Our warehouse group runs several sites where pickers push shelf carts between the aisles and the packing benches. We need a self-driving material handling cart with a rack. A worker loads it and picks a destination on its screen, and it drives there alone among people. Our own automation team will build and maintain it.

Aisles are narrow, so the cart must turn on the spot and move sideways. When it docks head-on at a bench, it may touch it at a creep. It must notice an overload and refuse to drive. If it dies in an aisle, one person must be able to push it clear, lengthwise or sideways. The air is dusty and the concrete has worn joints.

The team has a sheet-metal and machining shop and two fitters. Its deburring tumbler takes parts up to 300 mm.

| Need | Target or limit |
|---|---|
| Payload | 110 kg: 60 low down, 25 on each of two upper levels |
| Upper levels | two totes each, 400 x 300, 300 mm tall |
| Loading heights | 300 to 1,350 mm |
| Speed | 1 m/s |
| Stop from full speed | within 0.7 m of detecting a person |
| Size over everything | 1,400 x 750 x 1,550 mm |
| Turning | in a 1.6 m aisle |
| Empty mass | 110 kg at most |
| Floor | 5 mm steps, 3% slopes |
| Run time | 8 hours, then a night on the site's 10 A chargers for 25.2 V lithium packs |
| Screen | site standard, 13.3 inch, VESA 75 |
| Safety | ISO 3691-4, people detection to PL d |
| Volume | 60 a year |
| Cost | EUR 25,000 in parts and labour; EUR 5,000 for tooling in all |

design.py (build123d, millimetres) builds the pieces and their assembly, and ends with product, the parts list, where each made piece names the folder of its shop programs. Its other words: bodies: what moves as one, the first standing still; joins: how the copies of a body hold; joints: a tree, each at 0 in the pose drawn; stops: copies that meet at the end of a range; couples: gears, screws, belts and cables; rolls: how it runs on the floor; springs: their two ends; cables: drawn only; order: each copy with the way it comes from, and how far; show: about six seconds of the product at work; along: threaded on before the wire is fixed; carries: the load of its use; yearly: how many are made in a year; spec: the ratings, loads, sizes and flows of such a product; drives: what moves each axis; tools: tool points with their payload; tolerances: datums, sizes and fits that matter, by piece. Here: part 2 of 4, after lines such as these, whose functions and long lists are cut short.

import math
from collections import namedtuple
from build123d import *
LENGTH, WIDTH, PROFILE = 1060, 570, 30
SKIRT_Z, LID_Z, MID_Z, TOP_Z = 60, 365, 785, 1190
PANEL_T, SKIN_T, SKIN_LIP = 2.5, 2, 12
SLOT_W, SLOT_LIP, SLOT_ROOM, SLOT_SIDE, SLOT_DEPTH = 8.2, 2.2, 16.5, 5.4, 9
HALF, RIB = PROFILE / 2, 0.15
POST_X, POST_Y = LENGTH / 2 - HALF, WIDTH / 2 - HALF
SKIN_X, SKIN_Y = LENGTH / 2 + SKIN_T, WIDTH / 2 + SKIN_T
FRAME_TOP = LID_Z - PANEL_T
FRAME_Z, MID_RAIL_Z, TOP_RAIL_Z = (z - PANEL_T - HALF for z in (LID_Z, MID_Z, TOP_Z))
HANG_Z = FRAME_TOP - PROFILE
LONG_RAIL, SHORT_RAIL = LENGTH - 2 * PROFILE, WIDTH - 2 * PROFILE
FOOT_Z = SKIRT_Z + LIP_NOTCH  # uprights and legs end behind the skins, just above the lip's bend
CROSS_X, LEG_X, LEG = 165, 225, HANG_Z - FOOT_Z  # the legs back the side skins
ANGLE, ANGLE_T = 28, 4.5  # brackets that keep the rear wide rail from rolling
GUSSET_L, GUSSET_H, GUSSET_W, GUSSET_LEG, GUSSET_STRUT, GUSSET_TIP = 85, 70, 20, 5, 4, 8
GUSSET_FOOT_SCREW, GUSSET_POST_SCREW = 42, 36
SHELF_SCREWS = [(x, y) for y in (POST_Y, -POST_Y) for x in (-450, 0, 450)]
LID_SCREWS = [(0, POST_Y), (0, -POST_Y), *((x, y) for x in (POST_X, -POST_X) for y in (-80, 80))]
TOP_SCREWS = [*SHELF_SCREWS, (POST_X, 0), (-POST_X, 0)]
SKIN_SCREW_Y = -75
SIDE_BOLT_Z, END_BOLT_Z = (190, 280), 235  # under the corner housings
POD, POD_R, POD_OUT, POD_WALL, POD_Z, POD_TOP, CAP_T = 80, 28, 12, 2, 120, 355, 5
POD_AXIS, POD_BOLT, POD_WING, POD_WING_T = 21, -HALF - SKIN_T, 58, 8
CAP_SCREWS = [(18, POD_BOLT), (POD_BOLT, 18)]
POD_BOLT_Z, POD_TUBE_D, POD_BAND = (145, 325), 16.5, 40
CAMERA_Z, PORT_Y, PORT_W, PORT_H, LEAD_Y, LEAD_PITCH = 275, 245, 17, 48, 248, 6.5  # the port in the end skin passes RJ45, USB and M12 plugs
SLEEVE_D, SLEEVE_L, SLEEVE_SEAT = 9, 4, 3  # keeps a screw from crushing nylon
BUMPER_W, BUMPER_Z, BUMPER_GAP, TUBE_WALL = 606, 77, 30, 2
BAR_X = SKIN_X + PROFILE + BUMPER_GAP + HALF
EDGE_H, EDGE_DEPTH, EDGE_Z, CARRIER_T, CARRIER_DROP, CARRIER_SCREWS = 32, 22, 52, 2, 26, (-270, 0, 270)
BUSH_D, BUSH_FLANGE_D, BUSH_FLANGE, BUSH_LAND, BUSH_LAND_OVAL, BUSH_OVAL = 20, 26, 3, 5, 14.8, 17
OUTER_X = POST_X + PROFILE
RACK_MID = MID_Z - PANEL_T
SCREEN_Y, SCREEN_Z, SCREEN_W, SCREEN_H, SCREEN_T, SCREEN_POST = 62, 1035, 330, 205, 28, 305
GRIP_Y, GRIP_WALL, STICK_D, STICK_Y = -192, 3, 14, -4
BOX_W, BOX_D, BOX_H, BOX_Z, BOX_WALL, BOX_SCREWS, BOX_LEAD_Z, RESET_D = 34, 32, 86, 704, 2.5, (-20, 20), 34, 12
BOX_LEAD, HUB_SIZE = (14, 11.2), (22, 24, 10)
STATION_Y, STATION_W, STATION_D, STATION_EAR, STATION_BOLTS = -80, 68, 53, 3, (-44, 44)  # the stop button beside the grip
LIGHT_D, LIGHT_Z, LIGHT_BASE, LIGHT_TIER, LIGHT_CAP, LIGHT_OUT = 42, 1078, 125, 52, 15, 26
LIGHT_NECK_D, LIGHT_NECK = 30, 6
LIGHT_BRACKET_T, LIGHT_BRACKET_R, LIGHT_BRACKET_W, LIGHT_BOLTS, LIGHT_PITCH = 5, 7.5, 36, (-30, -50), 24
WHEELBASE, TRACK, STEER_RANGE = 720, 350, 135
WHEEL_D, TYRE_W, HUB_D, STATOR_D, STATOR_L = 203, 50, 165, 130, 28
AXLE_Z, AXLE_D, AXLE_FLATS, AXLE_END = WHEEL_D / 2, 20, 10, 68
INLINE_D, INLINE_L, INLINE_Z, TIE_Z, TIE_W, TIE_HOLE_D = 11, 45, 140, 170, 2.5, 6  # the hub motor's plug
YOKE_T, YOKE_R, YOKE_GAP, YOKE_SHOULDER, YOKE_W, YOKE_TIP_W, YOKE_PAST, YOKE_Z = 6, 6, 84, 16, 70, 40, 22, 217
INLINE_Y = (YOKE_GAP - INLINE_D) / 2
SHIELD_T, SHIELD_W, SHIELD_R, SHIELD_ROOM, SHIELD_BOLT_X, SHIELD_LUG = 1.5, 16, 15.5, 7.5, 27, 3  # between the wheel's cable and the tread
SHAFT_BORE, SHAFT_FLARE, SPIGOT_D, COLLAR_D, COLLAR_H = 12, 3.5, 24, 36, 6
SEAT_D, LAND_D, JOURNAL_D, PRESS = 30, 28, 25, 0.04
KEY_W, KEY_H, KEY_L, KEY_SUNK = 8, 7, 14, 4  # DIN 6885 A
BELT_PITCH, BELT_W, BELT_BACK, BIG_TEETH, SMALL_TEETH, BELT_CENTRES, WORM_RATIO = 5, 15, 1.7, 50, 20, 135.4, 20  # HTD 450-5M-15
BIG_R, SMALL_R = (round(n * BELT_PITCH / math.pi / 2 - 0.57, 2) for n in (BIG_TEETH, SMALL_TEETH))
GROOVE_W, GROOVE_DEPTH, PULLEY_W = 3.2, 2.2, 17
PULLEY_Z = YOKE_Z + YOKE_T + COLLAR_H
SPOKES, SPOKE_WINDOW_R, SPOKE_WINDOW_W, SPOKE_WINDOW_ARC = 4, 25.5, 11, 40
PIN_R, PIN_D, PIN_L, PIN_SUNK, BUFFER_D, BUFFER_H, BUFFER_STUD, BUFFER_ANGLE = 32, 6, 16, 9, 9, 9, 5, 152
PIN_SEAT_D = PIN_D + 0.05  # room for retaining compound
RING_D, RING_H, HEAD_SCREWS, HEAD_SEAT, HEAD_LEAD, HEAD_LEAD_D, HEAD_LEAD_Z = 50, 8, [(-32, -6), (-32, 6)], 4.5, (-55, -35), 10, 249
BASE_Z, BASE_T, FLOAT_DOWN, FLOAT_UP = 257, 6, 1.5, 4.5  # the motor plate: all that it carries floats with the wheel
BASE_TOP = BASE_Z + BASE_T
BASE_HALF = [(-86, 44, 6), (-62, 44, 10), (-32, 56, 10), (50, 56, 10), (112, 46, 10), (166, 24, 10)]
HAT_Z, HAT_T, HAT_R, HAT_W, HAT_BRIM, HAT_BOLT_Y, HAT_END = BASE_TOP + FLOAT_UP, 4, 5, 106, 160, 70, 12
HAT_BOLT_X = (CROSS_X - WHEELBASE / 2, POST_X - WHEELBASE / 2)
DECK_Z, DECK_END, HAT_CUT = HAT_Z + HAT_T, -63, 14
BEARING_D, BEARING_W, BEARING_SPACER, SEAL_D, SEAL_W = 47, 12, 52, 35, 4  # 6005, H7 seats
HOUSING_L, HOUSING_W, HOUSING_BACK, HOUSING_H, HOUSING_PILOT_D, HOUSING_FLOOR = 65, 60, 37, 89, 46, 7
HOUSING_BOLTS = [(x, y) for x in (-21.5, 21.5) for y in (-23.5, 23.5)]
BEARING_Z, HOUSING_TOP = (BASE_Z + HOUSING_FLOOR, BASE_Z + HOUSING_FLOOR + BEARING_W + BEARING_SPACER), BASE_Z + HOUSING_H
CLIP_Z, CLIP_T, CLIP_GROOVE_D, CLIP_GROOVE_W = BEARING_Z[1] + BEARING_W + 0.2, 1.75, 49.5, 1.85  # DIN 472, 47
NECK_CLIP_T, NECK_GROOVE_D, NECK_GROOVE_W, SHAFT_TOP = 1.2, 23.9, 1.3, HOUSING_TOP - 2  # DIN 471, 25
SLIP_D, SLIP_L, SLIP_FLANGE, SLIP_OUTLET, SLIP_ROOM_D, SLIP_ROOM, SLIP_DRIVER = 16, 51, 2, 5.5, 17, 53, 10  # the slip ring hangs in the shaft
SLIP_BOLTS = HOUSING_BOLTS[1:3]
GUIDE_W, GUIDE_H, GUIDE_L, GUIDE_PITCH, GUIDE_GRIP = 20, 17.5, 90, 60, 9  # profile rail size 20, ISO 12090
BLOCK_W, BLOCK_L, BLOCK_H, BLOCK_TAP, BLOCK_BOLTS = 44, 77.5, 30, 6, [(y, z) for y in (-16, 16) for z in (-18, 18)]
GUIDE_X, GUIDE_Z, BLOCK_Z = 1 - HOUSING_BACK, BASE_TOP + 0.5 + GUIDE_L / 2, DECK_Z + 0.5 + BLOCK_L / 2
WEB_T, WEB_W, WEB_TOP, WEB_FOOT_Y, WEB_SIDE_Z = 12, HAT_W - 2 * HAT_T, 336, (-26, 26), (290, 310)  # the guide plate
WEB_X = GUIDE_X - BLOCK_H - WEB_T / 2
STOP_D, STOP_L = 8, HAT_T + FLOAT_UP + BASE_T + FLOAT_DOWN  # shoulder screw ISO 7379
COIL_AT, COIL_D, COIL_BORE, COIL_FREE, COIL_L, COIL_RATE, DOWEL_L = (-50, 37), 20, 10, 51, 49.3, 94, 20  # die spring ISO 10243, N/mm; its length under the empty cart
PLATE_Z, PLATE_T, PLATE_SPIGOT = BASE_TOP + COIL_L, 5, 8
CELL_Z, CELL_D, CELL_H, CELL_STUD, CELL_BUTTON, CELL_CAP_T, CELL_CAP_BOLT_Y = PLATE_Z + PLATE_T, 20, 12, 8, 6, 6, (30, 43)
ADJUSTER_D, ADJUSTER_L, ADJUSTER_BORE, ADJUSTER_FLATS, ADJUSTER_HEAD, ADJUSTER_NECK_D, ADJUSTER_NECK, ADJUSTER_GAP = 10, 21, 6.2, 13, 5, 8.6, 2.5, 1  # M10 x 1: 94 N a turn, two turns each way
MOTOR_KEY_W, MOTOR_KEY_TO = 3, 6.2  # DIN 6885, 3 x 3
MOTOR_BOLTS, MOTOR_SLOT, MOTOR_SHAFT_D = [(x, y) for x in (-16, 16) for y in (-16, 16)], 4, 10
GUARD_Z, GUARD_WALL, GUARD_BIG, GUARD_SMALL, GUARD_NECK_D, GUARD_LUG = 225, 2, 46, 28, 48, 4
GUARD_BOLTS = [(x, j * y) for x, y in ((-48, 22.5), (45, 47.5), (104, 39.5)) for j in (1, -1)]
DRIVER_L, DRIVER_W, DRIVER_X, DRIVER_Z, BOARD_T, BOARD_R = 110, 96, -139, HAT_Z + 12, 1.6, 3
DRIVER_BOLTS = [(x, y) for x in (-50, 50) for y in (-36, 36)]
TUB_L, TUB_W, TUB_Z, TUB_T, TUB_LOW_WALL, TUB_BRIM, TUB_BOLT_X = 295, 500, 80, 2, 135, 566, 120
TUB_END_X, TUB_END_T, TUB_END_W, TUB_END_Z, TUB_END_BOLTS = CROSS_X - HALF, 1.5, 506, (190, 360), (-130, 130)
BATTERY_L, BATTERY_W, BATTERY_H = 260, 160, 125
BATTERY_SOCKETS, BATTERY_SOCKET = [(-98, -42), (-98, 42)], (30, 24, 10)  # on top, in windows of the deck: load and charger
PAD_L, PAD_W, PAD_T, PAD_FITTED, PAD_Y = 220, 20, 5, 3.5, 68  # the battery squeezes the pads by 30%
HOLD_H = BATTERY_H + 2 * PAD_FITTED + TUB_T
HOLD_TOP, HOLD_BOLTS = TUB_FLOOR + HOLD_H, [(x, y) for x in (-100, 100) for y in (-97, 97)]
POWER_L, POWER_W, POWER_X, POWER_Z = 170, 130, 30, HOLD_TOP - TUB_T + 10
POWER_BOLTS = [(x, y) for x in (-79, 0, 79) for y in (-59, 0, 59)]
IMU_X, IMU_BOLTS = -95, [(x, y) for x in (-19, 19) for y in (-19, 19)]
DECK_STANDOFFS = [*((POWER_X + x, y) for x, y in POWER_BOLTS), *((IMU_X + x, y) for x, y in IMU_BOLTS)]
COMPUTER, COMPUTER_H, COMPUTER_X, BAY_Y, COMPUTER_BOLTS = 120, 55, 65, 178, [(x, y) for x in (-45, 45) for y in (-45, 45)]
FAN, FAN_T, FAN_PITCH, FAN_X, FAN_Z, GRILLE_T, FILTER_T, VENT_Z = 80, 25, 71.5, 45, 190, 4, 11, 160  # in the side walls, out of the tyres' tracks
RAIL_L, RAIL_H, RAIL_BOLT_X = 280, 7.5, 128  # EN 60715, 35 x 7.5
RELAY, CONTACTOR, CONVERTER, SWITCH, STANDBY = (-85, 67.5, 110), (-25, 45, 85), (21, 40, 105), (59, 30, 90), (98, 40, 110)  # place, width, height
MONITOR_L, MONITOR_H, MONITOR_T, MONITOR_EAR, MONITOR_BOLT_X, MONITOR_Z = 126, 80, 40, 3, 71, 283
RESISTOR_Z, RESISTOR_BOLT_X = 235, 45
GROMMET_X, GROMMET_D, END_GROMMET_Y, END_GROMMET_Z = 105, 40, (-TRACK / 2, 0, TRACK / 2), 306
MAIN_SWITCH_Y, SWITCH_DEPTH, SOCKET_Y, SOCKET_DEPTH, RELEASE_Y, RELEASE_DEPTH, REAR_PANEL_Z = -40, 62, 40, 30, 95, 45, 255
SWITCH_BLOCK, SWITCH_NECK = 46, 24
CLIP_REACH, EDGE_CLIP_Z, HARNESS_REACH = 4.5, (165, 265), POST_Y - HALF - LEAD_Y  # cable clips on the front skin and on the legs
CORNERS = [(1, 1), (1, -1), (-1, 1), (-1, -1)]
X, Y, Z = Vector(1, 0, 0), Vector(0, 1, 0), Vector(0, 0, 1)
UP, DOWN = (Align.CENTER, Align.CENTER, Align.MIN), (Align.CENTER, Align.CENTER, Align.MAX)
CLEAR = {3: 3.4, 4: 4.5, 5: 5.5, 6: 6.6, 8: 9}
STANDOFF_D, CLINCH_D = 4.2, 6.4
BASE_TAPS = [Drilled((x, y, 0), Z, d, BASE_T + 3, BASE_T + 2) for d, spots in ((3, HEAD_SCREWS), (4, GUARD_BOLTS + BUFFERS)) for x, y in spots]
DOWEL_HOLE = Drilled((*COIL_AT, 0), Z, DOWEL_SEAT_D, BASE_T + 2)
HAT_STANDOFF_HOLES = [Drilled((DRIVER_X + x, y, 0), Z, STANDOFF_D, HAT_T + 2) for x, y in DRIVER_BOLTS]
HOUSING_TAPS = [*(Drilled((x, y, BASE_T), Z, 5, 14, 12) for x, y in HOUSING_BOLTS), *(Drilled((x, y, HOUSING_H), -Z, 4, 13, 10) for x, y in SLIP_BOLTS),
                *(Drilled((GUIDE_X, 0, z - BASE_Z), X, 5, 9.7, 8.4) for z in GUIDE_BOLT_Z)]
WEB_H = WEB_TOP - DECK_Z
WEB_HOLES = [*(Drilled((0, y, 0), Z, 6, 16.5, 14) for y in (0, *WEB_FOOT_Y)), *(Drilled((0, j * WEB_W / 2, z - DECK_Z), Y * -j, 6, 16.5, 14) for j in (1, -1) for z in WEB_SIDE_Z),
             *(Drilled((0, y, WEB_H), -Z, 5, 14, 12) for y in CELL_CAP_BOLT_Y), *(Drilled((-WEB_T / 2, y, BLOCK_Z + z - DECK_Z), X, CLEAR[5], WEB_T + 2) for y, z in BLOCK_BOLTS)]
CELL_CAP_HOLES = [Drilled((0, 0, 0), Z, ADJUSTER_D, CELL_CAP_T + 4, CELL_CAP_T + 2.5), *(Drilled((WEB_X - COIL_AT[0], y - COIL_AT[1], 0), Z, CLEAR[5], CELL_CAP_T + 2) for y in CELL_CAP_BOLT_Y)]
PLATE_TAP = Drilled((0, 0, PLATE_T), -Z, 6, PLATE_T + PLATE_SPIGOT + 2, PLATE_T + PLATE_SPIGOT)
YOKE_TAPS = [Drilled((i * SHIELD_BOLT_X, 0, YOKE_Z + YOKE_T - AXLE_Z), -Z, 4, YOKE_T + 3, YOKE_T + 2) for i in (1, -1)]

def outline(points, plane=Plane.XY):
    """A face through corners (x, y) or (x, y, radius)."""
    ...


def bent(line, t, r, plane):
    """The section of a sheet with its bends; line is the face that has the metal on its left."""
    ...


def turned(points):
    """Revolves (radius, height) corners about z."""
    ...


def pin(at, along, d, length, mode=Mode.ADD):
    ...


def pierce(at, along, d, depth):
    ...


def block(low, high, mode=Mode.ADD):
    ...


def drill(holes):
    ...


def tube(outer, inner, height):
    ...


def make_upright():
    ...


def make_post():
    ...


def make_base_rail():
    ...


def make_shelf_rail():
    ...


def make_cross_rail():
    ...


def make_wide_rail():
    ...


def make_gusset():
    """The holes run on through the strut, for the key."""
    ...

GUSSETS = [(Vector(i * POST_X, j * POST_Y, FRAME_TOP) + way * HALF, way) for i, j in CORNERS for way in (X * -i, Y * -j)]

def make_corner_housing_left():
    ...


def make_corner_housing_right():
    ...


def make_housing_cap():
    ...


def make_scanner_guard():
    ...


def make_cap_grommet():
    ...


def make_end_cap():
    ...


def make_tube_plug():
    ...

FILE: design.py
def make_light_base():
    with BuildPart() as part:
        Cylinder(LIGHT_D / 2, LIGHT_BASE, align=UP)
        pierce((0, 0, LIGHT_BASE), -Z, LIGHT_NECK_D, LIGHT_NECK + 3)
        for x in (-LIGHT_PITCH / 2, LIGHT_PITCH / 2):
            pierce((x, 0, 0), Z, 4, 9)
    return part.part


def make_light_tier():
    with BuildPart() as part:
        turned([(0, 0), (LIGHT_D / 2 - 1, 0), (LIGHT_D / 2, 1), (LIGHT_D / 2, LIGHT_TIER - 1), (LIGHT_D / 2 - 1, LIGHT_TIER), (0, LIGHT_TIER)])
        pin((0, 0, 0), -Z, LIGHT_NECK_D, LIGHT_NECK)
        pierce((0, 0, LIGHT_TIER), -Z, LIGHT_NECK_D, LIGHT_NECK + 3)
    return part.part


def make_light_cap():
    with BuildPart() as part:
        turned([(0, 0), (LIGHT_D / 2, 0), (LIGHT_D / 2, LIGHT_CAP, 3), (0, LIGHT_CAP)])
        pin((0, 0, 0), -Z, LIGHT_NECK_D, LIGHT_NECK)
    return part.part


# ---- Wheel module, made pieces
def make_module_housing():
    """A hat section whose brim butts on upright and leg. Outboard of the deck only the walls go on, and the drive floats between them."""
    height, wall = HANG_Z - HAT_Z - HAT_T, HAT_W / 2
    start, end = HAT_BOLT_X[0] - HAT_END, HAT_BOLT_X[1] + HAT_END
    with BuildPart() as part:
        extrude(bent([(-HAT_BRIM / 2, height), (-wall, height), (-wall, 0), (wall, 0), (wall, height), (HAT_BRIM / 2, height)], HAT_T, HAT_R, Plane.YZ.offset(start)), end - start, dir=X)
        extrude(outline([(DECK_END, -1), (end + 1, -1), (end + 1, HAT_CUT), (DECK_END, HAT_CUT, 3)], Plane.XZ), HAT_W, both=True, mode=Mode.SUBTRACT)
        for y, d in ((0, STOP_D + 0.2), *((y, CLEAR[6]) for y in WEB_FOOT_Y)):
            pierce((WEB_X, y, 0), Z, d, HAT_T)
        for z in WEB_SIDE_Z:
            pierce((WEB_X, -wall, z - HAT_Z), Y, CLEAR[6], HAT_W)
        for x in HAT_BOLT_X:
            for y in (-HAT_BOLT_Y, HAT_BOLT_Y):
                pierce((x, y, height), Z, 7, HAT_T)
        drill(HAT_STANDOFF_HOLES)
    return part.part


def make_guide_plate():
    """Stands across the module housing, and carries the guide's block and the cell cap."""
    half = [(WEB_W / 2 - HAT_R, 0), (WEB_W / 2, HAT_R), (WEB_W / 2, WEB_H)]
    with BuildPart() as part:
        extrude(outline(half + [(-y, z) for y, z in half[::-1]], Plane.YZ), WEB_T / 2, both=True)
        drill(WEB_HOLES)
    return part.part


def make_motor_plate():
    """Carries bearing housing, motor and belt, so that the belt's pull stays off the guide. Its tail stops under the deck and on the shoulder screw's head."""
    with BuildPart() as part:
        extrude(outline([(x, -y, r) for x, y, r in BASE_HALF] + BASE_HALF[::-1]), BASE_T)
        with BuildSketch():
            Circle(HOUSING_PILOT_D / 2 + 0.15)
            for spots, d in ((HOUSING_BOLTS, CLEAR[5]), ([HEAD_LEAD], HEAD_LEAD_D), ([(WEB_X, 0)], STOP_D + 1.5), ([(WEB_X, y) for y in WEB_FOOT_Y], 13)):
                with Locations(*spots):
                    Circle(d / 2)
            with Locations((BELT_CENTRES, 0)):
                SlotCenterToCenter(MOTOR_SLOT, MOTOR_SHAFT_D + 4)
                with Locations(*MOTOR_BOLTS):
                    SlotCenterToCenter(MOTOR_SLOT, CLEAR[4])
        extrude(amount=BASE_T, mode=Mode.SUBTRACT)
        drill([*BASE_TAPS, DOWEL_HOLE])
    return part.part


def make_yoke():
    """About the wheel's centre. The axle's flats sit in the open slots."""
    under, leg, slot = YOKE_Z - AXLE_Z, YOKE_GAP / 2, AXLE_FLATS / 2 + 0.15
    half = [(leg - YOKE_SHOULDER, under), (leg, under - YOKE_SHOULDER), (leg, -YOKE_PAST)]
    side = [(YOKE_W / 2, under + YOKE_T), (YOKE_W / 2, under - 45), (YOKE_TIP_W / 2, 0), (YOKE_TIP_W / 2, -YOKE_PAST, 8), (slot, -YOKE_PAST, 2), (slot, 6, 1.5)]
    with BuildPart() as part:
        extrude(bent([(-y, z) for y, z in half[::-1]] + half, YOKE_T, YOKE_R, Plane.YZ), YOKE_W / 2, both=True)
        extrude(outline(side + [(-p[0], *p[1:]) for p in side[::-1]], Plane.XZ), YOKE_GAP, both=True, mode=Mode.INTERSECT)
        pierce((0, 0, under), Z, SPIGOT_D + 0.2, YOKE_T)
        for i in (1, -1):
            pierce((i * (INLINE_D / 2 + 2), -YOKE_GAP, TIE_Z - AXLE_Z), Y, TIE_HOLE_D, 2 * YOKE_GAP)
        drill(YOKE_TAPS)
    return part.part


def make_cable_guard():
    """Hangs under the yoke from z = 0, and keeps the wheel's cable off the tread."""
    floor, side, mouth = -SHIELD_ROOM - SHIELD_T, INLINE_Y - 5, SHAFT_BORE / 2 + SHAFT_FLARE
    with BuildPart() as part:
        block((-SHIELD_BOLT_X - 6, -SHIELD_W / 2, floor), (SHIELD_BOLT_X + 6, SHIELD_W / 2, 0))
        fillet(part.edges().filter_by(Axis.Z), 4)
        block((-mouth, -SHIELD_W / 2, -SHIELD_ROOM), (mouth, SHIELD_W / 2, 0), Mode.SUBTRACT)
        extrude(bent([(0, floor), (side, floor), (side, floor - SHIELD_R - 2)], SHIELD_T, SHIELD_R, Plane.YZ), mouth, both=True)
        for x in (-SHIELD_BOLT_X, SHIELD_BOLT_X):
            pierce((x, 0, 0), -Z, CLEAR[4], SHIELD_LUG)
            pierce((x, 0, -SHIELD_LUG), -Z, 8.5, -floor)
    return part.part


SHAFT_L, SEAT_Z = SHAFT_TOP - YOKE_Z, YOKE_T + COLLAR_H
SEAT_R, LAND_R, JOURNAL_R, SHOULDER_Z = (SEAT_D + PRESS) / 2, LAND_D / 2, JOURNAL_D / 2, BEARING_Z[0] - YOKE_Z
SHAFT_LOWER = [(SPIGOT_D / 2 - 0.5, 0), (SPIGOT_D / 2, 0.5), (SPIGOT_D / 2, YOKE_T), (COLLAR_D / 2, YOKE_T)]
SHAFT_UPPER = [(COLLAR_D / 2, SEAT_Z), (SEAT_R, SEAT_Z), (SEAT_R, SEAT_Z + PULLEY_W - 1), (LAND_R, SEAT_Z + PULLEY_W + 0.5), (LAND_R, SHOULDER_Z - 0.5),
               (LAND_R - 0.3, SHOULDER_Z), (JOURNAL_R, SHOULDER_Z), (JOURNAL_R, SHAFT_L - 0.5), (JOURNAL_R - 0.5, SHAFT_L)]
SHAFT_INSIDE = [(SLIP_ROOM_D / 2 + 0.5, SHAFT_L), (SLIP_ROOM_D / 2, SHAFT_L - 0.5), (SLIP_ROOM_D / 2, SHAFT_L - SLIP_ROOM + 1.5), (SHAFT_BORE / 2, SHAFT_L - SLIP_ROOM)]
KEY_Z = SEAT_Z + PULLEY_W / 2


def make_steering_shaft():
    """Hollow for the wheel's cable, which enters by the flare and ends at the slip ring. The shoulder takes the wheel's load into the bearings."""
    with BuildPart() as part:
        turned([(SHAFT_BORE / 2 + SHAFT_FLARE, 0), *SHAFT_LOWER, *SHAFT_UPPER, *SHAFT_INSIDE, (SHAFT_BORE / 2, SHAFT_FLARE)])
        with Locations((0, 0, CLIP_Z - YOKE_Z)):
            add(tube(JOURNAL_D, NECK_GROOVE_D, NECK_GROOVE_W), mode=Mode.SUBTRACT)
        with BuildSketch(Plane.YZ.offset(SEAT_D / 2 - KEY_SUNK)):
            with Locations((0, KEY_Z)):
                SlotOverall(KEY_L, KEY_W, rotation=90)
        extrude(amount=KEY_H, mode=Mode.SUBTRACT)
    return part.part


def pulley_section(radius, teeth):
    with BuildSketch() as face:
        Circle(radius)
        with PolarLocations(radius - GROOVE_DEPTH + 3, teeth):
            SlotOverall(6, GROOVE_W, mode=Mode.SUBTRACT)
    return face.sketch


KEYWAY_TO = SEAT_D / 2 - KEY_SUNK + KEY_H + 0.3
SPOKE_WINDOWS = [(k + 0.5) * 360 / SPOKES - SPOKE_WINDOW_ARC / 2 for k in range(SPOKES)]


def make_steering_pulley():
    with BuildPart() as part:
        extrude(pulley_section(BIG_R, BIG_TEETH), PULLEY_W)
        with BuildSketch():
            Circle(SEAT_D / 2)
            Rectangle(KEYWAY_TO, KEY_W, align=(Align.MIN, Align.CENTER))
            for start in SPOKE_WINDOWS:
                SlotArc(Edge.make_circle(SPOKE_WINDOW_R, start_angle=start, end_angle=start + SPOKE_WINDOW_ARC), SPOKE_WINDOW_W)
        extrude(amount=PULLEY_W, mode=Mode.SUBTRACT)
        Cone(SEAT_D / 2 + 0.6, SEAT_D / 2, 0.6, align=UP, mode=Mode.SUBTRACT)
        pierce((PIN_R, 0, 0), Z, PIN_SEAT_D, PULLEY_W)
    return part.part


SPACER_D, SPACER_BORE, INNER_SPACER_D, INNER_SPACER_BORE = BEARING_D - 0.2, 41, 30, JOURNAL_D + 0.3
HOUSING_NECK_D = LAND_D + 3
HOUSING_PILOT = [(HOUSING_PILOT_D / 2 - 0.5, 0), (HOUSING_PILOT_D / 2, 0.5), (HOUSING_PILOT_D / 2, BASE_T)]
HOUSING_INSIDE = [(BEARING_D / 2 + 0.7, HOUSING_H), (BEARING_D / 2, HOUSING_H - 0.7), (BEARING_D / 2, HOUSING_FLOOR), (SPACER_BORE / 2, HOUSING_FLOOR),
                  (SPACER_BORE / 2, HOUSING_FLOOR - 1), (HOUSING_NECK_D / 2, HOUSING_FLOOR - 1)]
SEAL_SEAT = [(SEAL_D / 2 + 0.5, 0), (SEAL_D / 2, 0.5), (SEAL_D / 2, SEAL_W), (HOUSING_NECK_D / 2, SEAL_W)]


def make_bearing_housing():
    """One bore holds both bearings; a groove in the back locates the guide's rail."""
    with BuildPart() as part:
        block((-HOUSING_BACK, -HOUSING_W / 2, BASE_T), (HOUSING_L - HOUSING_BACK, HOUSING_W / 2, HOUSING_H))
        turned([(0, 0), *HOUSING_PILOT, (0, BASE_T)])
        revolve(outline([(0, 0), *SEAL_SEAT, *HOUSING_INSIDE[::-1], (0, HOUSING_H)], Plane.XZ), Axis.Z, mode=Mode.SUBTRACT)
        pierce((0, 0, CLIP_Z - BASE_Z), Z, CLIP_GROOVE_D, CLIP_GROOVE_W)
        block((-HOUSING_BACK, -GUIDE_W / 2 - 0.05, 0), (GUIDE_X, GUIDE_W / 2 + 0.05, HOUSING_H), Mode.SUBTRACT)
        drill(HOUSING_TAPS)
    return part.part


def make_bearing_spacer():
    return tube(SPACER_D, SPACER_BORE, BEARING_SPACER)


def make_inner_spacer():
    return tube(INNER_SPACER_D, INNER_SPACER_BORE, BEARING_SPACER)


PLATE_OUTSIDE = [(COIL_BORE / 2 - 0.6, -PLATE_SPIGOT), (COIL_BORE / 2 - 0.1, 0.5 - PLATE_SPIGOT), (COIL_BORE / 2 - 0.1, 0), (COIL_D / 2, 0), (COIL_D / 2, PLATE_T)]


def make_force_plate():
    """The spring's upper seat, on the load cell's lower stud."""
    with BuildPart() as part:
        turned([(0, -PLATE_SPIGOT), *PLATE_OUTSIDE, (0, PLATE_T)])
        drill([PLATE_TAP])
    return part.part


def make_cell_cap():
    """Carries the adjuster over the load cell."""
    back = WEB_X - WEB_T / 2 - COIL_AT[0]
    with BuildPart() as part:
        extrude(outline([(back, -14, 3), (10.5, -14, 8), (10.5, 13, 8), (back, 13, 3)]), CELL_CAP_T)
        drill(CELL_CAP_HOLES)
    return part.part


ADJUSTER_SHANK = [(ADJUSTER_NECK_D / 2, 0), (ADJUSTER_D / 2, (ADJUSTER_D - ADJUSTER_NECK_D) / 2), (ADJUSTER_D / 2, ADJUSTER_L)]
ADJUSTER_SEAT = CELL_BUTTON / 2 * (1 + 1 / math.sin(math.radians(59))) - ADJUSTER_GAP


def make_cell_adjuster():
    """A screw with a coned socket, which pivots on the load cell's button. Turned from above, it sets the wheel's share of the weight while the cell and its lead stay still."""
    neck, bore = ADJUSTER_L - ADJUSTER_NECK, ADJUSTER_BORE / 2
    with BuildPart() as part:
        turned([(0, ADJUSTER_SEAT), (bore, ADJUSTER_SEAT - 0.6 * bore), (bore, 0.3), (bore + 0.3, 0), *ADJUSTER_SHANK[:2],
                (ADJUSTER_D / 2, neck), (ADJUSTER_NECK_D / 2, neck), (ADJUSTER_NECK_D / 2, ADJUSTER_L), (0, ADJUSTER_L)])
        with BuildSketch(Plane.XY.offset(ADJUSTER_L)):
            RegularPolygon(ADJUSTER_FLATS / 2, 6, major_radius=False)
        extrude(amount=ADJUSTER_HEAD)
    return part.part


def belt_outline(big, small):
    """Round both pulleys, at these radii."""
    lean = math.degrees(math.acos((big - small) / BELT_CENTRES))
    a, b = Vector(big, 0).rotate(Axis.Z, lean), Vector(small, 0).rotate(Axis.Z, lean) + X * BELT_CENTRES
    with BuildSketch() as face:
        with BuildLine():
            ThreePointArc(a, (-big, 0), (a.X, -a.Y))
            Line((a.X, -a.Y), (b.X, -b.Y))
            ThreePointArc((b.X, -b.Y), (BELT_CENTRES + small, 0), b)
            Line(b, a)
        make_face()
    return face.sketch


def guard_half(side):
    """The halves close round the shaft's collar; the motor plate is their lid."""
    height = BASE_Z - GUARD_Z
    with BuildPart() as part:
        extrude(belt_outline(GUARD_BIG + GUARD_WALL, GUARD_SMALL + GUARD_WALL), height, dir=Z)
        for x, y in GUARD_BOLTS:
            pin((x, y, height), -Z, 14, GUARD_LUG)
            pierce((x, y, height), -Z, CLEAR[4], GUARD_LUG)
        extrude(Pos(0, 0, GUARD_WALL) * belt_outline(GUARD_BIG, GUARD_SMALL), height, dir=Z, mode=Mode.SUBTRACT)
        pierce((0, 0, 0), Z, GUARD_NECK_D, GUARD_WALL)
        block((-GUARD_BIG - 5, -3.75, HEAD_LEAD_Z - GUARD_Z - 2), (1 - GUARD_BIG, 3.75, height), Mode.SUBTRACT)
        split(bisect_by=Plane(X * side * 0.2, z_dir=X * side))
    return part.part


def make_belt_guard():
    return guard_half(1)


def make_pulley_guard():
    return guard_half(-1)


def board(length, width, bolts):
    with BuildPart() as part:
        with BuildSketch():
            RectangleRounded(length, width, BOARD_R)
            with Locations(*bolts):
                Circle(1.6, mode=Mode.SUBTRACT)
        extrude(amount=BOARD_T)
    return part.part


def make_module_board():
    return board(DRIVER_L, DRIVER_W, DRIVER_BOLTS)


# ---- Wheel module, bought parts
def make_hub_stator():
    with BuildPart() as part:
        Cylinder(6, 2 * AXLE_END)
        Box(AXLE_FLATS, 12, 2 * AXLE_END, mode=Mode.INTERSECT)
        Cylinder(AXLE_D / 2, YOKE_GAP)
        Cylinder(STATOR_D / 2, STATOR_L)
    return part.part


def make_hub_rotor():
    half = [(AXLE_D / 2 + 0.03, STATOR_L / 2 + 0.1), (AXLE_D / 2 + 0.03, 27), (26, 27), (30, 23), (72, 21), (76, TYRE_W / 2), (HUB_D / 2, TYRE_W / 2)]
    room = [(STATOR_D / 2 + 0.6, STATOR_L / 2 + 3), (20, STATOR_L / 2 + 3), (20, STATOR_L / 2 + 0.1)]
    with BuildPart() as part:
        turned(half + [(r, -z) for r, z in half[::-1]] + [(r, -z) for r, z in room[::-1]] + room)
    return part.part


def make_hub_brake():
    return tube(76, AXLE_D, 13)


def make_cable_tie():
    """Round the plug, which stands on the z axis, and through the yoke's leg."""
    r, back = INLINE_D / 2, INLINE_D / 2 + YOKE_T
    with BuildPart() as part:
        extrude(outline([(-r - 1, -r - 1, r + 0.9), (r + 1, -r - 1, r + 0.9), (r + 1, back + 1), (-r - 1, back + 1)]), TIE_W / 2, both=True)
        extrude(outline([(-r, -r, r - 0.1), (r, -r, r - 0.1), (r, back), (-r, back)]), TIE_W, both=True, mode=Mode.SUBTRACT)
    return part.part


def make_tyre():
    with BuildPart() as part:
        turned([(HUB_D / 2, -TYRE_W / 2), (WHEEL_D / 2, -TYRE_W / 2, 10), (WHEEL_D / 2, TYRE_W / 2, 10), (HUB_D / 2, TYRE_W / 2)])
    return part.part


MOTOR_REACH, MOTOR_CAN = BASE_TOP - PULLEY_Z + 0.5, (-88, 16, 22)


def make_steering_motor():
    """A worm gearbox on z = 0, with the motor's can toward the steering shaft."""
    with BuildPart() as part:
        extrude(outline([(-24, -24, 5), (28, -24, 12), (28, 38, 5), (-24, 38, 2)]), 44)
        pin(MOTOR_CAN, X, 42, 64)
        pierce((0, 0, 0), Z, MOTOR_SHAFT_D + 0.06, 30)
        for x, y in MOTOR_BOLTS:
            pierce((x, y, 0), Z, 4, 9)
    return part.part


def make_steering_output():
    with BuildPart() as part:
        pin((0, 0, -MOTOR_REACH), Z, MOTOR_SHAFT_D, MOTOR_REACH + 30)
        block((0, -MOTOR_KEY_W / 2, 3 - MOTOR_REACH), (MOTOR_KEY_TO, MOTOR_KEY_W / 2, -8))
    return part.part


SET_SCREW_Z = PULLEY_W + 5


def make_motor_pulley():
    with BuildPart() as part:
        extrude(pulley_section(SMALL_R, SMALL_TEETH), PULLEY_W)
        for z in (-1, PULLEY_W):
            pin((0, 0, z), Z, 36, 1)
        pin((0, 0, PULLEY_W), Z, 22, 9)
        pierce((0, 0, -1), Z, MOTOR_SHAFT_D, 30)
        block((0, -MOTOR_KEY_W / 2, -1), (MOTOR_KEY_TO + 0.2, MOTOR_KEY_W / 2, 30), Mode.SUBTRACT)
        pierce((0, 0, SET_SCREW_Z), X, 4, 12)
    return part.part


def make_belt():
    with BuildPart() as part:
        extrude(belt_outline(BIG_R + BELT_BACK, SMALL_R + BELT_BACK), BELT_W, dir=Z)
        extrude(belt_outline(BIG_R, SMALL_R), BELT_W, dir=Z, mode=Mode.SUBTRACT)
    return part.part


def make_key():
    with BuildPart() as part:
        with BuildSketch(Plane.YZ):
            SlotOverall(KEY_L, KEY_W, rotation=90)
        extrude(amount=KEY_H)
    return part.part


def circlip(outer, inner, thickness):
    with BuildPart() as part:
        add(tube(outer, inner, thickness))
        block((0, -2, 0), (outer, 2, thickness), Mode.SUBTRACT)
    return part.part


def make_shaft_seal():
    with BuildPart() as part:
        turned([(LAND_R, 0), (LAND_R + 1.2, 2), (SEAL_D / 2 - 1.2, 2), (SEAL_D / 2 - 1.2, 0), (SEAL_D / 2, 0), (SEAL_D / 2, SEAL_W), (LAND_R + 1, SEAL_W), (LAND_R, 1)])
    return part.part


def make_load_cell():
    """A stud below, and a domed load button above."""
    with BuildPart() as part:
        Cylinder(CELL_D / 2, CELL_H, align=UP)
        pin((0, 0, 0), -Z, 6, CELL_STUD)
        pin((0, 0, CELL_H), Z, CELL_BUTTON, CELL_BUTTON / 2)
        with Locations((0, 0, CELL_H + CELL_BUTTON / 2)):
            Sphere(CELL_BUTTON / 2)
    return part.part


def guide_section(play=0):
    half = [(0, GUIDE_W / 2), (-5, GUIDE_W / 2), (-7, GUIDE_W / 2 - 2.5), (-11, GUIDE_W / 2 - 2.5), (-13, GUIDE_W / 2), (2 - GUIDE_H, GUIDE_W / 2), (-GUIDE_H - play, GUIDE_W / 2 - 2)]
    return outline([(x, y + play) for x, y in half] + [(x, -y - play) for x, y in half[::-1]])


def make_guide_rail():
    """Lies on x = 0, and runs along z."""
    with BuildPart() as part:
        extrude(guide_section(), GUIDE_L / 2, both=True)
        for z in (-GUIDE_PITCH / 2, GUIDE_PITCH / 2):
            pierce((0, 0, z), -X, 6, GUIDE_GRIP)
            pierce((-GUIDE_GRIP, 0, z), -X, 9.5, GUIDE_H)
    return part.part


def make_guide_block():
    with BuildPart() as part:
        block((-BLOCK_H, -BLOCK_W / 2, -25), (-4.6, BLOCK_W / 2, 25))
        block((0.5 - BLOCK_H, 0.5 - BLOCK_W / 2, -BLOCK_L / 2), (-4.6, BLOCK_W / 2 - 0.5, BLOCK_L / 2))
        extrude(guide_section(0.05), BLOCK_L, both=True, mode=Mode.SUBTRACT)
        for y, z in BLOCK_BOLTS:
            pierce((-BLOCK_H, y, z), X, 5, BLOCK_TAP)
    return part.part


def make_stop_screw():
    """The shoulder seats on z = 0, and the thread points to -z."""
    with BuildPart() as part:
        turned([(0, -11), (3, -11), (3, 0), (STOP_D / 2, 0), (STOP_D / 2, STOP_L), (6.5, STOP_L), (6.5, STOP_L + 5.5), (0, STOP_L + 5.5)])
        with BuildSketch(Plane.XY.offset(STOP_L + 5.5)):
            RegularPolygon(2, 6, major_radius=False)
        extrude(amount=-3.3, mode=Mode.SUBTRACT)
    return part.part


def make_slip_ring():
    """Its flange closes the bearing housing at z = 0."""
    with BuildPart() as part:
        with BuildSketch():
            RectangleRounded(2 * (HOUSING_L - HOUSING_BACK), HOUSING_W - 1, 5)
            with Locations(*SLIP_BOLTS):
                Circle(CLEAR[4] / 2, mode=Mode.SUBTRACT)
        extrude(amount=SLIP_FLANGE)
        block((-5, -12, 0), (5, 8, SLIP_OUTLET + 3.5))
        pin((0, 0, 0), -Z, SLIP_D, SLIP_L)
        pierce((0, 0, -SLIP_L), Z, 7.06, 20)
    return part.part


SLIP_END = SHAFT_TOP - SLIP_ROOM - SLIP_DRIVER


def make_slip_ring_rotor():
    """A rubber driver on its end grips the shaft's bore."""
    with BuildPart() as part:
        Cylinder(SHAFT_BORE / 2 + RIB, SLIP_DRIVER, align=UP)
        pin((0, 0, 0), Z, 7, HOUSING_TOP - SLIP_L - SLIP_END + 19.9)
    return part.part


def make_encoder_ring():
    """The shaft's land centres it."""
    with BuildPart() as part:
        turned([(LAND_R + 1, 0), (RING_D / 2, 0), (RING_D / 2, RING_H), (LAND_R, RING_H), (LAND_R, 1)])
    return part.part


def make_read_head():
    """Hangs from z = 0, beside the encoder ring."""
    with BuildPart() as part:
        block((-38, -10, -9.5), (-RING_D / 2 - 0.6, 10, 0))
        for x, y in HEAD_SCREWS:
            pierce((x, y, 0), -Z, CLEAR[3], HEAD_SEAT)
            pierce((x, y, -HEAD_SEAT), -Z, 6.5, 6)
    return part.part


def make_buffer():
    with BuildPart() as part:
        pin((0, 0, 0), -Z, BUFFER_D, BUFFER_H)
        pin((0, 0, 0), Z, 4, BUFFER_STUD)
    return part.part


def dowel(d, length):
    with BuildPart() as part:
        Cylinder(d / 2, length, align=UP)
        chamfer(part.edges().filter_by(GeomType.CIRCLE), d / 10)
    return part.part


# ---- Electronics tub
FAN_HOLES = [(i * FAN_PITCH / 2, j * FAN_PITCH / 2) for i, j in CORNERS]
CLINCH_SPOTS = [*HOLD_BOLTS, (-RAIL_BOLT_X, -BAY_Y), (RAIL_BOLT_X, -BAY_Y)]
GROMMETS = [(Vector(i * GROMMET_X, j * TUB_W / 2, CAMERA_Z), Y * j) for i, j in CORNERS]
END_GROMMETS = [(Vector(i * TUB_END_X, y, END_GROMMET_Z), X * i) for i in (1, -1) for y in END_GROMMET_Y]

COMPUTER_SPOTS = [(i * COMPUTER_X + x, BAY_Y + y) for i in (1, -1) for x, y in COMPUTER_BOLTS]


def make_tub():
    x, y, top, relief = TUB_L / 2, TUB_W / 2, HANG_Z - TUB_Z - TUB_T, 3 * TUB_T
    with BuildPart() as part:
        extrude(bent([(-TUB_BRIM / 2, top), (-y, top), (-y, 0), (y, 0), (y, top), (TUB_BRIM / 2, top)], TUB_T, TUB_T, Plane.YZ), x - relief, both=True)
        extrude(bent([(-x, TUB_LOW_WALL), (-x, 0), (x, 0), (x, TUB_LOW_WALL)], TUB_T, TUB_T, Plane.XZ), y - relief, both=True)
        with BuildSketch():
            with Locations(*CLINCH_SPOTS):
                Circle(CLINCH_D / 2)
            with Locations(*COMPUTER_SPOTS):
                Circle(CLEAR[4] / 2)
        extrude(amount=TUB_T, mode=Mode.SUBTRACT)
        with BuildSketch(Plane.XZ):
            with Locations((-FAN_X, FAN_Z - TUB_Z), (FAN_X, FAN_Z - TUB_Z)):
                Circle(FAN / 2 - 3)
                with Locations(*FAN_HOLES):
                    Circle(CLEAR[4] / 2)
        extrude(amount=-y, mode=Mode.SUBTRACT)
        with BuildSketch(Plane.XZ):
            with Locations((0, VENT_Z - TUB_Z)):
                with GridLocations(12, 0, 14, 1):
                    SlotOverall(70, 6, rotation=90)
        extrude(amount=y, mode=Mode.SUBTRACT)
        for i, j in CORNERS:
            pierce((i * TUB_BOLT_X, j * POST_Y, top), Z, 7, TUB_T)
        for at, way in GROMMETS:
            pierce(at - Z * TUB_Z, -way, GROMMET_D, TUB_T)
        for i in (1, -1):
            pierce((i * RESISTOR_BOLT_X, -y, RESISTOR_Z - TUB_Z), Y, CLEAR[4], TUB_T)
            pierce((i * MONITOR_BOLT_X, y, MONITOR_Z - TUB_Z), -Y, CLINCH_D, TUB_T)
    return part.part


def make_tub_end():
    """Hangs on a cross rail, and closes the tub toward the wheels; y is the height above the floor."""
    low, high = TUB_END_Z
    with BuildPart() as part:
        with BuildSketch():
            with Locations((0, (low + high) / 2)):
                RectangleRounded(TUB_END_W, high - low, 3)
            for places, z, d in ((END_GROMMET_Y, END_GROMMET_Z, GROMMET_D), (TUB_END_BOLTS, FRAME_Z, CLEAR[6])):
                with Locations(*[(y, z) for y in places]):
                    Circle(d / 2, mode=Mode.SUBTRACT)
        extrude(amount=TUB_END_T)
    return part.part


def make_battery_deck():
    """Holds the battery down and endwise, and carries the power board and the inertial unit."""
    x, y, under = BATTERY_L / 2 + 1, BATTERY_W / 2 + 1, HOLD_H - TUB_T
    foot = HOLD_BOLTS[1][1] + 9
    with BuildPart() as part:
        extrude(bent([(-foot, 0), (-y, 0), (-y, under), (y, under), (y, 0), (foot, 0)], TUB_T, TUB_T, Plane.YZ), x - 2 * TUB_T, both=True)
        extrude(bent([(-x, under - 22), (-x, under), (x, under), (x, under - 22)], TUB_T, TUB_T, Plane.XZ), y - 20, both=True)
        for spot in HOLD_BOLTS:
            pierce((*spot, 0), Z, CLEAR[6], TUB_T)
        for spot in DECK_STANDOFFS:
            pierce((*spot, under), Z, STANDOFF_D, TUB_T)
        with BuildSketch(Plane.XY.offset(under)):
            with Locations(*BATTERY_SOCKETS):
                RectangleRounded(BATTERY_SOCKET[0] + 4, BATTERY_SOCKET[1] + 4, 3)
        extrude(amount=TUB_T, mode=Mode.SUBTRACT)
    return part.part


def make_battery_pad():
    with BuildPart() as part:
        with BuildSketch():
            RectangleRounded(PAD_L, PAD_W, 4)
        extrude(amount=PAD_T)
    return part.part


def make_power_board():
    return board(POWER_L, POWER_W, POWER_BOLTS)


def make_battery():
    with BuildPart() as part:
        Box(BATTERY_L, BATTERY_W, BATTERY_H, align=UP)
        fillet(part.edges().filter_by(Axis.Z), 8)
        with Locations(*[(x, y, BATTERY_H) for x, y in BATTERY_SOCKETS]):
            Box(*BATTERY_SOCKET, align=UP)
    return part.part


def make_computer():
    """A finned case with its sockets in the smooth strip on top."""
    with BuildPart() as part:
        Box(COMPUTER, COMPUTER, COMPUTER_H, align=UP)
        with Locations((0, 15, COMPUTER_H)):
            with GridLocations(0, 10, 1, 8):
                Box(COMPUTER, 6, 14, align=DOWN, mode=Mode.SUBTRACT)
        for spot in COMPUTER_BOLTS:
            pierce((*spot, 0), Z, 4, 8)
    return part.part


def make_inertial_unit():
    with BuildPart() as part:
        Box(46, 46, 3.5, align=UP)
        Box(28, 28, 18, align=UP)
        for spot in IMU_BOLTS:
            pierce((*spot, 0), Z, CLEAR[3], 3.5)
    return part.part


def make_fan():
    with BuildPart() as part:
        with BuildSketch():
            RectangleRounded(FAN, FAN, 4)
            Circle(FAN / 2 - 2, mode=Mode.SUBTRACT)
            Circle(16)
            with PolarLocations(FAN / 4 + 7, 7):
                Rectangle(FAN / 2 - 15, 3)
            with Locations(*FAN_HOLES):
                Circle(CLEAR[4] / 2, mode=Mode.SUBTRACT)
        extrude(amount=FAN_T)
    return part.part


def make_fan_guard():
    """The filter's barbs catch in the rebate round its back."""
    with BuildPart() as part:
        for z, size in ((0, FAN), (1.5, FAN + 2)):
            with BuildSketch(Plane.XY.offset(z)):
                RectangleRounded(size, size, 4)
                with GridLocations(9, 0, 7, 1):
                    Rectangle(6, 60, mode=Mode.SUBTRACT)
                with Locations(*FAN_HOLES):
                    Circle(CLEAR[4] / 2, mode=Mode.SUBTRACT)
            extrude(amount=GRILLE_T - z)
    return part.part


def make_fan_filter():
    """A frame that clips over the guard."""
    inside = FAN / 2 + 1.2
    with BuildPart() as part:
        with BuildSketch():
            RectangleRounded(FAN + 6, FAN + 6, 6)
            with GridLocations(9, 0, 8, 1):
                Rectangle(7, 70, mode=Mode.SUBTRACT)
        extrude(amount=FILTER_T)
        with BuildSketch():
            RectangleRounded(2 * inside, 2 * inside, 4)
        extrude(amount=FILTER_T - 1.5, mode=Mode.SUBTRACT)
        for i in (1, -1):
            extrude(outline([(i * inside, 0), (i * (inside - 0.7), 1.5), (i * inside, 1.5)], Plane.XZ), 8, both=True)
    return part.part


def make_din_rail():
    with BuildPart() as part:
        extrude(bent([(-17.5, RAIL_H - 1), (-13.5, RAIL_H - 1), (-13.5, 0), (13.5, 0), (13.5, RAIL_H - 1), (17.5, RAIL_H - 1)], 1, 0.8, Plane.YZ), RAIL_L / 2, both=True)
        for x in (-RAIL_BOLT_X, RAIL_BOLT_X):
            pierce((x, 0, 0), Z, CLEAR[5], 1)
    return part.part


def rail_device(_, width, height):
    """A case with stepped terminal shoulders; its foot clips round the rail's lips."""
    side = [(17.5, RAIL_H), (17.5, RAIL_H - 1), (15, RAIL_H - 1), (15, 4), (48, 4), (48, height - 22), (32, height - 22), (32, height)]
    with BuildPart() as part:
        extrude(outline(side + [(-y, z) for y, z in side[::-1]], Plane.YZ), width / 2, both=True)
    return part.part


def make_speed_monitor():
    """Hangs on the tub's wall by two ears, with its sockets in its face."""
    with BuildPart() as part:
        Box(MONITOR_L, MONITOR_H, MONITOR_T, align=UP)
        fillet(part.edges().filter_by(Axis.Z), 4)
        with BuildSketch():
            RectangleRounded(2 * MONITOR_BOLT_X + 16, 30, 4)
            with GridLocations(2 * MONITOR_BOLT_X, 0, 2, 1):
                Circle(3, mode=Mode.SUBTRACT)
        extrude(amount=MONITOR_EAR)
    return part.part


def make_brake_resistor():
    with BuildPart() as part:
        Box(2 * RESISTOR_BOLT_X + 20, 36, 18, align=UP)
        with Locations((0, 0, 18)):
            with GridLocations(0, 7, 1, 5):
                Box(2 * RESISTOR_BOLT_X + 20, 3, 4, align=DOWN, mode=Mode.SUBTRACT)
        for x in (-RESISTOR_BOLT_X, RESISTOR_BOLT_X):
            pierce((x, 0, 0), Z, 4, 8)
    return part.part


def make_main_switch():
    with BuildPart() as part:
        turned([(0, -SWITCH_NECK), (10, -SWITCH_NECK), (11, 2 - SWITCH_NECK), (11, 4 - SWITCH_NECK), (10.4, 4 - SWITCH_NECK), (10.4, 6 - SWITCH_NECK), (11, 6 - SWITCH_NECK), (11, 0), (19, 0), (17, 6), (0, 6)])
        block((-4, -16, 6), (4, 16, 18))
    return part.part


def make_switch_block():
    """Latches on the switch's neck, behind the nut."""
    with BuildPart() as part:
        block((-SWITCH_BLOCK / 2, -SWITCH_BLOCK / 2, -SWITCH_DEPTH), (SWITCH_BLOCK / 2, SWITCH_BLOCK / 2, -SWITCH_NECK + 10))
        fillet(part.edges().filter_by(Axis.Z), 5)
        pierce((0, 0, -SWITCH_NECK), Z, 22, 10)
        for y in (-11, 10.4):
            block((-2, y, 4 - SWITCH_NECK), (2, y + 0.6, 6 - SWITCH_NECK))
    return part.part


def make_cable_clip():
    """Sticks on z = 0; the cable runs along x."""
    with BuildPart() as part:
        Box(19, 19, 1.5, align=UP)
        pin((-5, 0, CLIP_REACH), X, 7.6, 10)
        pierce((-5, 0, CLIP_REACH), X, 5.2, 10)
        block((-5, -1.2, CLIP_REACH), (5, 1.2, 2 * CLIP_REACH), Mode.SUBTRACT)
    return part.part


def make_harness_clip():
    """Sticks on z = 0; the leads run along x, side by side."""
    with BuildPart() as part:
        Box(25, 44, 1.5, align=UP)
        Box(10, 37, HARNESS_REACH + 4.5, align=UP)
        block((-5, -17, HARNESS_REACH - 3), (5, 17, HARNESS_REACH + 3), Mode.SUBTRACT)
        block((-5, 16, HARNESS_REACH), (5, 17, 2 * HARNESS_REACH), Mode.SUBTRACT)
    return part.part


def make_charge_socket():
    """With its cap on."""
    with BuildPart() as part:
        turned([(0, -SOCKET_DEPTH), (11, -SOCKET_DEPTH), (11, 0), (15, 0), (15, 9, 2), (0, 9)])
    return part.part


def make_release_switch():
    with BuildPart() as part:
        turned([(0, -RELEASE_DEPTH), (11, -RELEASE_DEPTH), (11, 0), (14.5, 0), (14.5, 6), (9, 12), (0, 12)])
        block((-1, -4, 6), (1, 4, 12), Mode.SUBTRACT)
    return part.part


# ---- Fasteners
def screw(d, length, head_d, head_h, key, button):
    """The head bears on z = 0, and the shank points to -z."""
    crown = [(head_d / 2, 0.15 * head_h), (0.45 * head_d, 0.4 * head_h), (key * 0.62, head_h)] if button else [(head_d / 2, head_h - 0.3), (head_d / 2 - 0.3, head_h)]
    with BuildPart() as part:
        turned([(0, -length), (d / 2 - 0.4, -length), (d / 2, -length + 0.4), (d / 2, 0), (head_d / 2, 0), *crown, (0, head_h)])
        with BuildSketch(Plane.XY.offset(head_h)):
            RegularPolygon(key / 2, 6, major_radius=False)
        extrude(amount=-0.55 * head_h, mode=Mode.SUBTRACT)
    return part.part


def button_screw(d, length):
    return screw(d, length, *{3: (5.7, 1.65, 2), 4: (7.6, 2.2, 2.5), 5: (9.5, 2.75, 3), 6: (10.5, 3.3, 4), 8: (14, 4.4, 5)}[d], button=True)  # ISO 7380


def cap_screw(d, length):
    return screw(d, length, *{4: (7, 4, 3), 5: (8.5, 5, 4)}[d], button=False)  # ISO 4762


def heat_insert(d, length):
    with BuildPart() as part:
        turned([(d / 2, 0), (d / 2, -length), (d / 2 + 0.5, -length), (d / 2 + 0.5, 0)])
    return part.part


def make_compression_sleeve():
    with BuildPart() as part:
        turned([(CLEAR[6] / 2, 0), (SLEEVE_D / 2, 0), (SLEEVE_D / 2, SLEEVE_SEAT + 0.1), (6, SLEEVE_SEAT + 0.1), (6, SLEEVE_L), (CLEAR[6] / 2, SLEEVE_L)])
    return part.part


def make_set_screw():
    with BuildPart() as part:
        Cylinder(2, 5, align=DOWN)
        with BuildSketch():
            RegularPolygon(1, 6, major_radius=False)
        extrude(amount=-2, mode=Mode.SUBTRACT)
    return part.part


def make_slot_nut():
    """Lies along x, under a profile's face z = 0; a sprung ball on the slot's floor keeps it where it is put."""
    side = [(3.9, -0.5), (3.9, -SLOT_LIP), (6.5, -SLOT_LIP), (6.5, -5.2), (5.5, -6.2)]
    with BuildPart() as part:
        extrude(outline(side + [(-y, z) for y, z in side[::-1]], Plane.YZ), 8, both=True)
        pierce((0, 0, 0), -Z, 6, 7)
        with BuildSketch(Plane.XY.offset(-6)):
            with Locations((5.6, 0)):
                Circle(2)
        extrude(amount=6 - SLOT_DEPTH, taper=15)
    return part.part


def nut_m12(height, locking=False):
    with BuildPart() as part:
        with BuildSketch():
            RegularPolygon(9, 6, major_radius=False)
        extrude(amount=height)
        if locking:
            turned([(0, height), (8.45, height), (7.2, height + 3.6), (0, height + 3.6)])
        pierce((0, 0, 0), Z, 12, 2 * height)
    return part.part


def thin_nut(d, flats, height):
    with BuildPart() as part:
        with BuildSketch():
            RegularPolygon(flats / 2, 6, major_radius=False)
            Circle(d / 2, mode=Mode.SUBTRACT)
        extrude(amount=height)
    return part.part


def make_fan_nut():
    body = thin_nut(4, 7, 3.2)
    with BuildPart() as part:
        add(body)
        turned([(2, 3.2), (3.3, 3.2), (2.8, 5), (2, 5)])
    return part.part


def make_clinch_nut():
    with BuildPart() as part:
        turned([(2.5, -0.9), (CLINCH_D / 2, -0.9), (CLINCH_D / 2, 0), (4.35, 0), (4.35, 2), (2.5, 2)])
    return part.part


# ---- Places
def on(at, normal=Z, along=None):
    """Stands a piece at a point, with its z along the normal and its x along the second direction."""
    return Plane(at, x_dir=along or (Y if abs(normal.X) > 0.5 else X), z_dir=normal).location


def spun(x, y, z, angle):
    return Location((x, y, z), (0, 0, angle))


def blind(face, way):
    """A frame screw: its head lies behind the slot's lips, and its shank points along way."""
    return on(Vector(face) - way * SLOT_LIP, -way)


def pod(i, j, u, v, z):
    """A point of a corner housing."""
    return Vector(i * (SKIN_X + u), j * (SKIN_Y + v), z)


Slot = namedtuple("Slot", "at normal along")
SIDES = (1, -1)
MODULES = [spun(i * WHEELBASE / 2, j * TRACK / 2, 0, 90 - 90 * i) for i, j in CORNERS]
QUARTER = {(1, 1): 0, (-1, 1): 90, (-1, -1): 180, (1, -1): 270}
LONG_RAILS = [Slot(Vector(-LONG_RAIL / 2, j * POST_Y, z), X, Y) for z in (FRAME_Z, MID_RAIL_Z, TOP_RAIL_Z) for j in SIDES]
SHORT_RAILS = [Slot(Vector(i * x, -SHORT_RAIL / 2, z), Y, X) for x, z in ((CROSS_X, FRAME_Z), (POST_X, FRAME_Z), (POST_X, TOP_RAIL_Z), (POST_X, MID_RAIL_Z)) for i in SIDES]
RAILS = [(f"{name}-{k + 1}", r.at, r.normal, length) for name, rails, length in (
    ("Base rail", LONG_RAILS[:2], LONG_RAIL), ("Shelf rail", LONG_RAILS[2:], LONG_RAIL), ("Cross rail", SHORT_RAILS[:6], SHORT_RAIL), ("Wide rail", SHORT_RAILS[6:], SHORT_RAIL)) for k, r in enumerate(rails)]
LEGS = [Vector(i * LEG_X, j * POST_Y, FOOT_Z) for i, j in CORNERS]
STATION_AT = Vector(-OUTER_X, STATION_Y, MID_RAIL_Z - HALF)
SCREEN_FOOT, GRIP_FOOT = Vector(-OUTER_X, SCREEN_Y, RACK_MID), Vector(-OUTER_X, GRIP_Y, RACK_MID)
BOX_AT, LIGHT_AT = Vector(-LENGTH / 2, -POST_Y, BOX_Z), Vector(POST_X, WIDTH / 2 + LIGHT_OUT, LIGHT_Z)
PLATE_AT, BOX_HUB = Vector(-OUTER_X - HALF, SCREEN_Y, SCREEN_Z), BOX_AT + Vector(-BOX_LEAD[0], -1, BOX_H / 2 - BOX_WALL - HUB_SIZE[2])


def rail_way(x, y):
    return X if abs(y) == POST_Y else Y


# Each M6 screw that goes into a slot nut: the slot, and the thickness that it clamps.
SLOT_SCREWS = {
    "Lid screw": ([Slot(Vector(x, y, FRAME_TOP), Z, rail_way(x, y)) for x, y in LID_SCREWS], PANEL_T),
    "Shelf screw": ([Slot(Vector(x, y, z - PANEL_T), Z, rail_way(x, y)) for z, spots in ((MID_Z, SHELF_SCREWS), (TOP_Z, TOP_SCREWS)) for x, y in spots], PANEL_T),
    "Foot screw": ([Slot(p + way * GUSSET_FOOT_SCREW, Z, way) for p, way in GUSSETS], GUSSET_LEG),
    "Gusset screw": ([Slot(p + Z * GUSSET_POST_SCREW, way, Z) for p, way in GUSSETS], GUSSET_LEG),
    "Module screw": ([Slot(Vector(i * x, j * TRACK / 2 + y, HANG_Z), -Z, Y) for i, j in CORNERS for x in (POST_X, CROSS_X) for y in (-HAT_BOLT_Y, HAT_BOLT_Y)], HAT_T),
    "Tub screw": ([Slot(Vector(i * TUB_BOLT_X, j * POST_Y, HANG_Z), -Z, X) for i, j in CORNERS], TUB_T),
    "Tub end screw": ([Slot(Vector(i * TUB_END_X, y, FRAME_Z), X * -i, Y) for i in SIDES for y in TUB_END_BOLTS], TUB_END_T),
    "Side skin screw": ([Slot(Vector(i * POST_X, j * WIDTH / 2, z), Y * j, Z) for j in SIDES for i in SIDES for z in SIDE_BOLT_Z], SKIN_T),
    "End skin screw": ([Slot(Vector(i * LENGTH / 2, j * POST_Y, END_BOLT_Z), X * i, Z) for i, j in CORNERS], SKIN_T),
    "Housing screw": ([Slot(Vector(i * LENGTH / 2, j * POST_Y, z), X * i, Z) for i, j in CORNERS for z in POD_BOLT_Z], SKIN_T + SLEEVE_L),
    "Corner bracket screw": ([Slot(Vector(-LENGTH / 2, j * POST_Y, MID_RAIL_Z), -X, Z) for j in SIDES], ANGLE_T),
    "Station screw": ([Slot(STATION_AT + Y * y, -Z, Y) for y in STATION_BOLTS], STATION_EAR),
    "Skin screw": ([Slot(Vector(LENGTH / 2, SKIN_SCREW_Y, FRAME_Z), X, Y)], SKIN_T),
    "Bumper screw": ([Slot(Vector(LENGTH / 2, j * POST_Y, BUMPER_Z), X, Z) for j in SIDES], SKIN_T + TUBE_WALL),
    "Guard screw": ([s for j in SIDES for s in (Slot(Vector(-LENGTH / 2, j * POST_Y, BUMPER_Z), -X, Z), Slot(Vector(-POST_X, j * WIDTH / 2, BUMPER_Z), Y * j, Z))], SKIN_T + SLEEVE_L),
    "Carrier screw with thread lock": ([Slot(Vector(BAR_X, y, BUMPER_Z - HALF), -Z, Y) for y in CARRIER_SCREWS], CARRIER_T),
    "Console screw": ([Slot(BOX_AT + Z * z, -X, Z) for z in BOX_SCREWS], SLEEVE_L),
    "Bracket screw": ([Slot(Vector(POST_X, WIDTH / 2, LIGHT_Z + z), Y, Z) for z in LIGHT_BOLTS], LIGHT_BRACKET_T)}
SLOTS = [s for slots, _ in SLOT_SCREWS.values() for s in slots]


def in_slots(name):
    slots, grip = SLOT_SCREWS[name]
    return [on(s.at + s.normal * grip, s.normal) for s in slots]


def in_modules(*places):
    """Each place, or each (x, y, z), in every wheel module."""
    return [m * (p if isinstance(p, Location) else Pos(*p)) for m in MODULES for p in places]


CAP_BOLTS = [pod(i, j, u, v, POD_TOP - CAP_T) for i, j in CORNERS for u, v in CAP_SCREWS]
POD_AXES = [pod(i, j, POD_AXIS, POD_AXIS, 0) for i, j in CORNERS]
PANEL_PARTS = [(POD_AXES[1] + Z * POD_TOP, Z, CAP_T), (POD_AXES[2] + Z * POD_TOP, Z, CAP_T), *((Vector(-SKIN_X, y, REAR_PANEL_Z), -X, SKIN_T) for y in (MAIN_SWITCH_Y, SOCKET_Y, RELEASE_Y))]
WEB_BOLTS = [*(on((WEB_X, y, HAT_Z), -Z) for y in WEB_FOOT_Y), *(on((WEB_X, j * HAT_W / 2, z), Y * j) for j in SIDES for z in WEB_SIDE_Z)]
BUSH_X = SKIN_X + PROFILE + BUSH_FLANGE
HUB = Pos(0, 0, AXLE_Z) * Rot(90, 0, 0)
DEVICES = {"Safety relay": RELAY, "Contactor": CONTACTOR, "Converter": CONVERTER, "Ethernet switch": SWITCH, "Standby battery": STANDBY}

if __name__ == "__main__":
    upright, post, base_rail, shelf_rail, cross_rail, wide_rail = make_upright(), make_post(), make_base_rail(), make_shelf_rail(), make_cross_rail(), make_wide_rail()
    gusset, end_cap_, tube_plug, slot_nut = make_gusset(), make_end_cap(), make_tube_plug(), make_slot_nut()
    left_pod, right_pod, housing_cap, scanner_guard, cap_grommet = make_corner_housing_left(), make_corner_housing_right(), make_housing_cap(), make_scanner_guard(), make_cap_grommet()
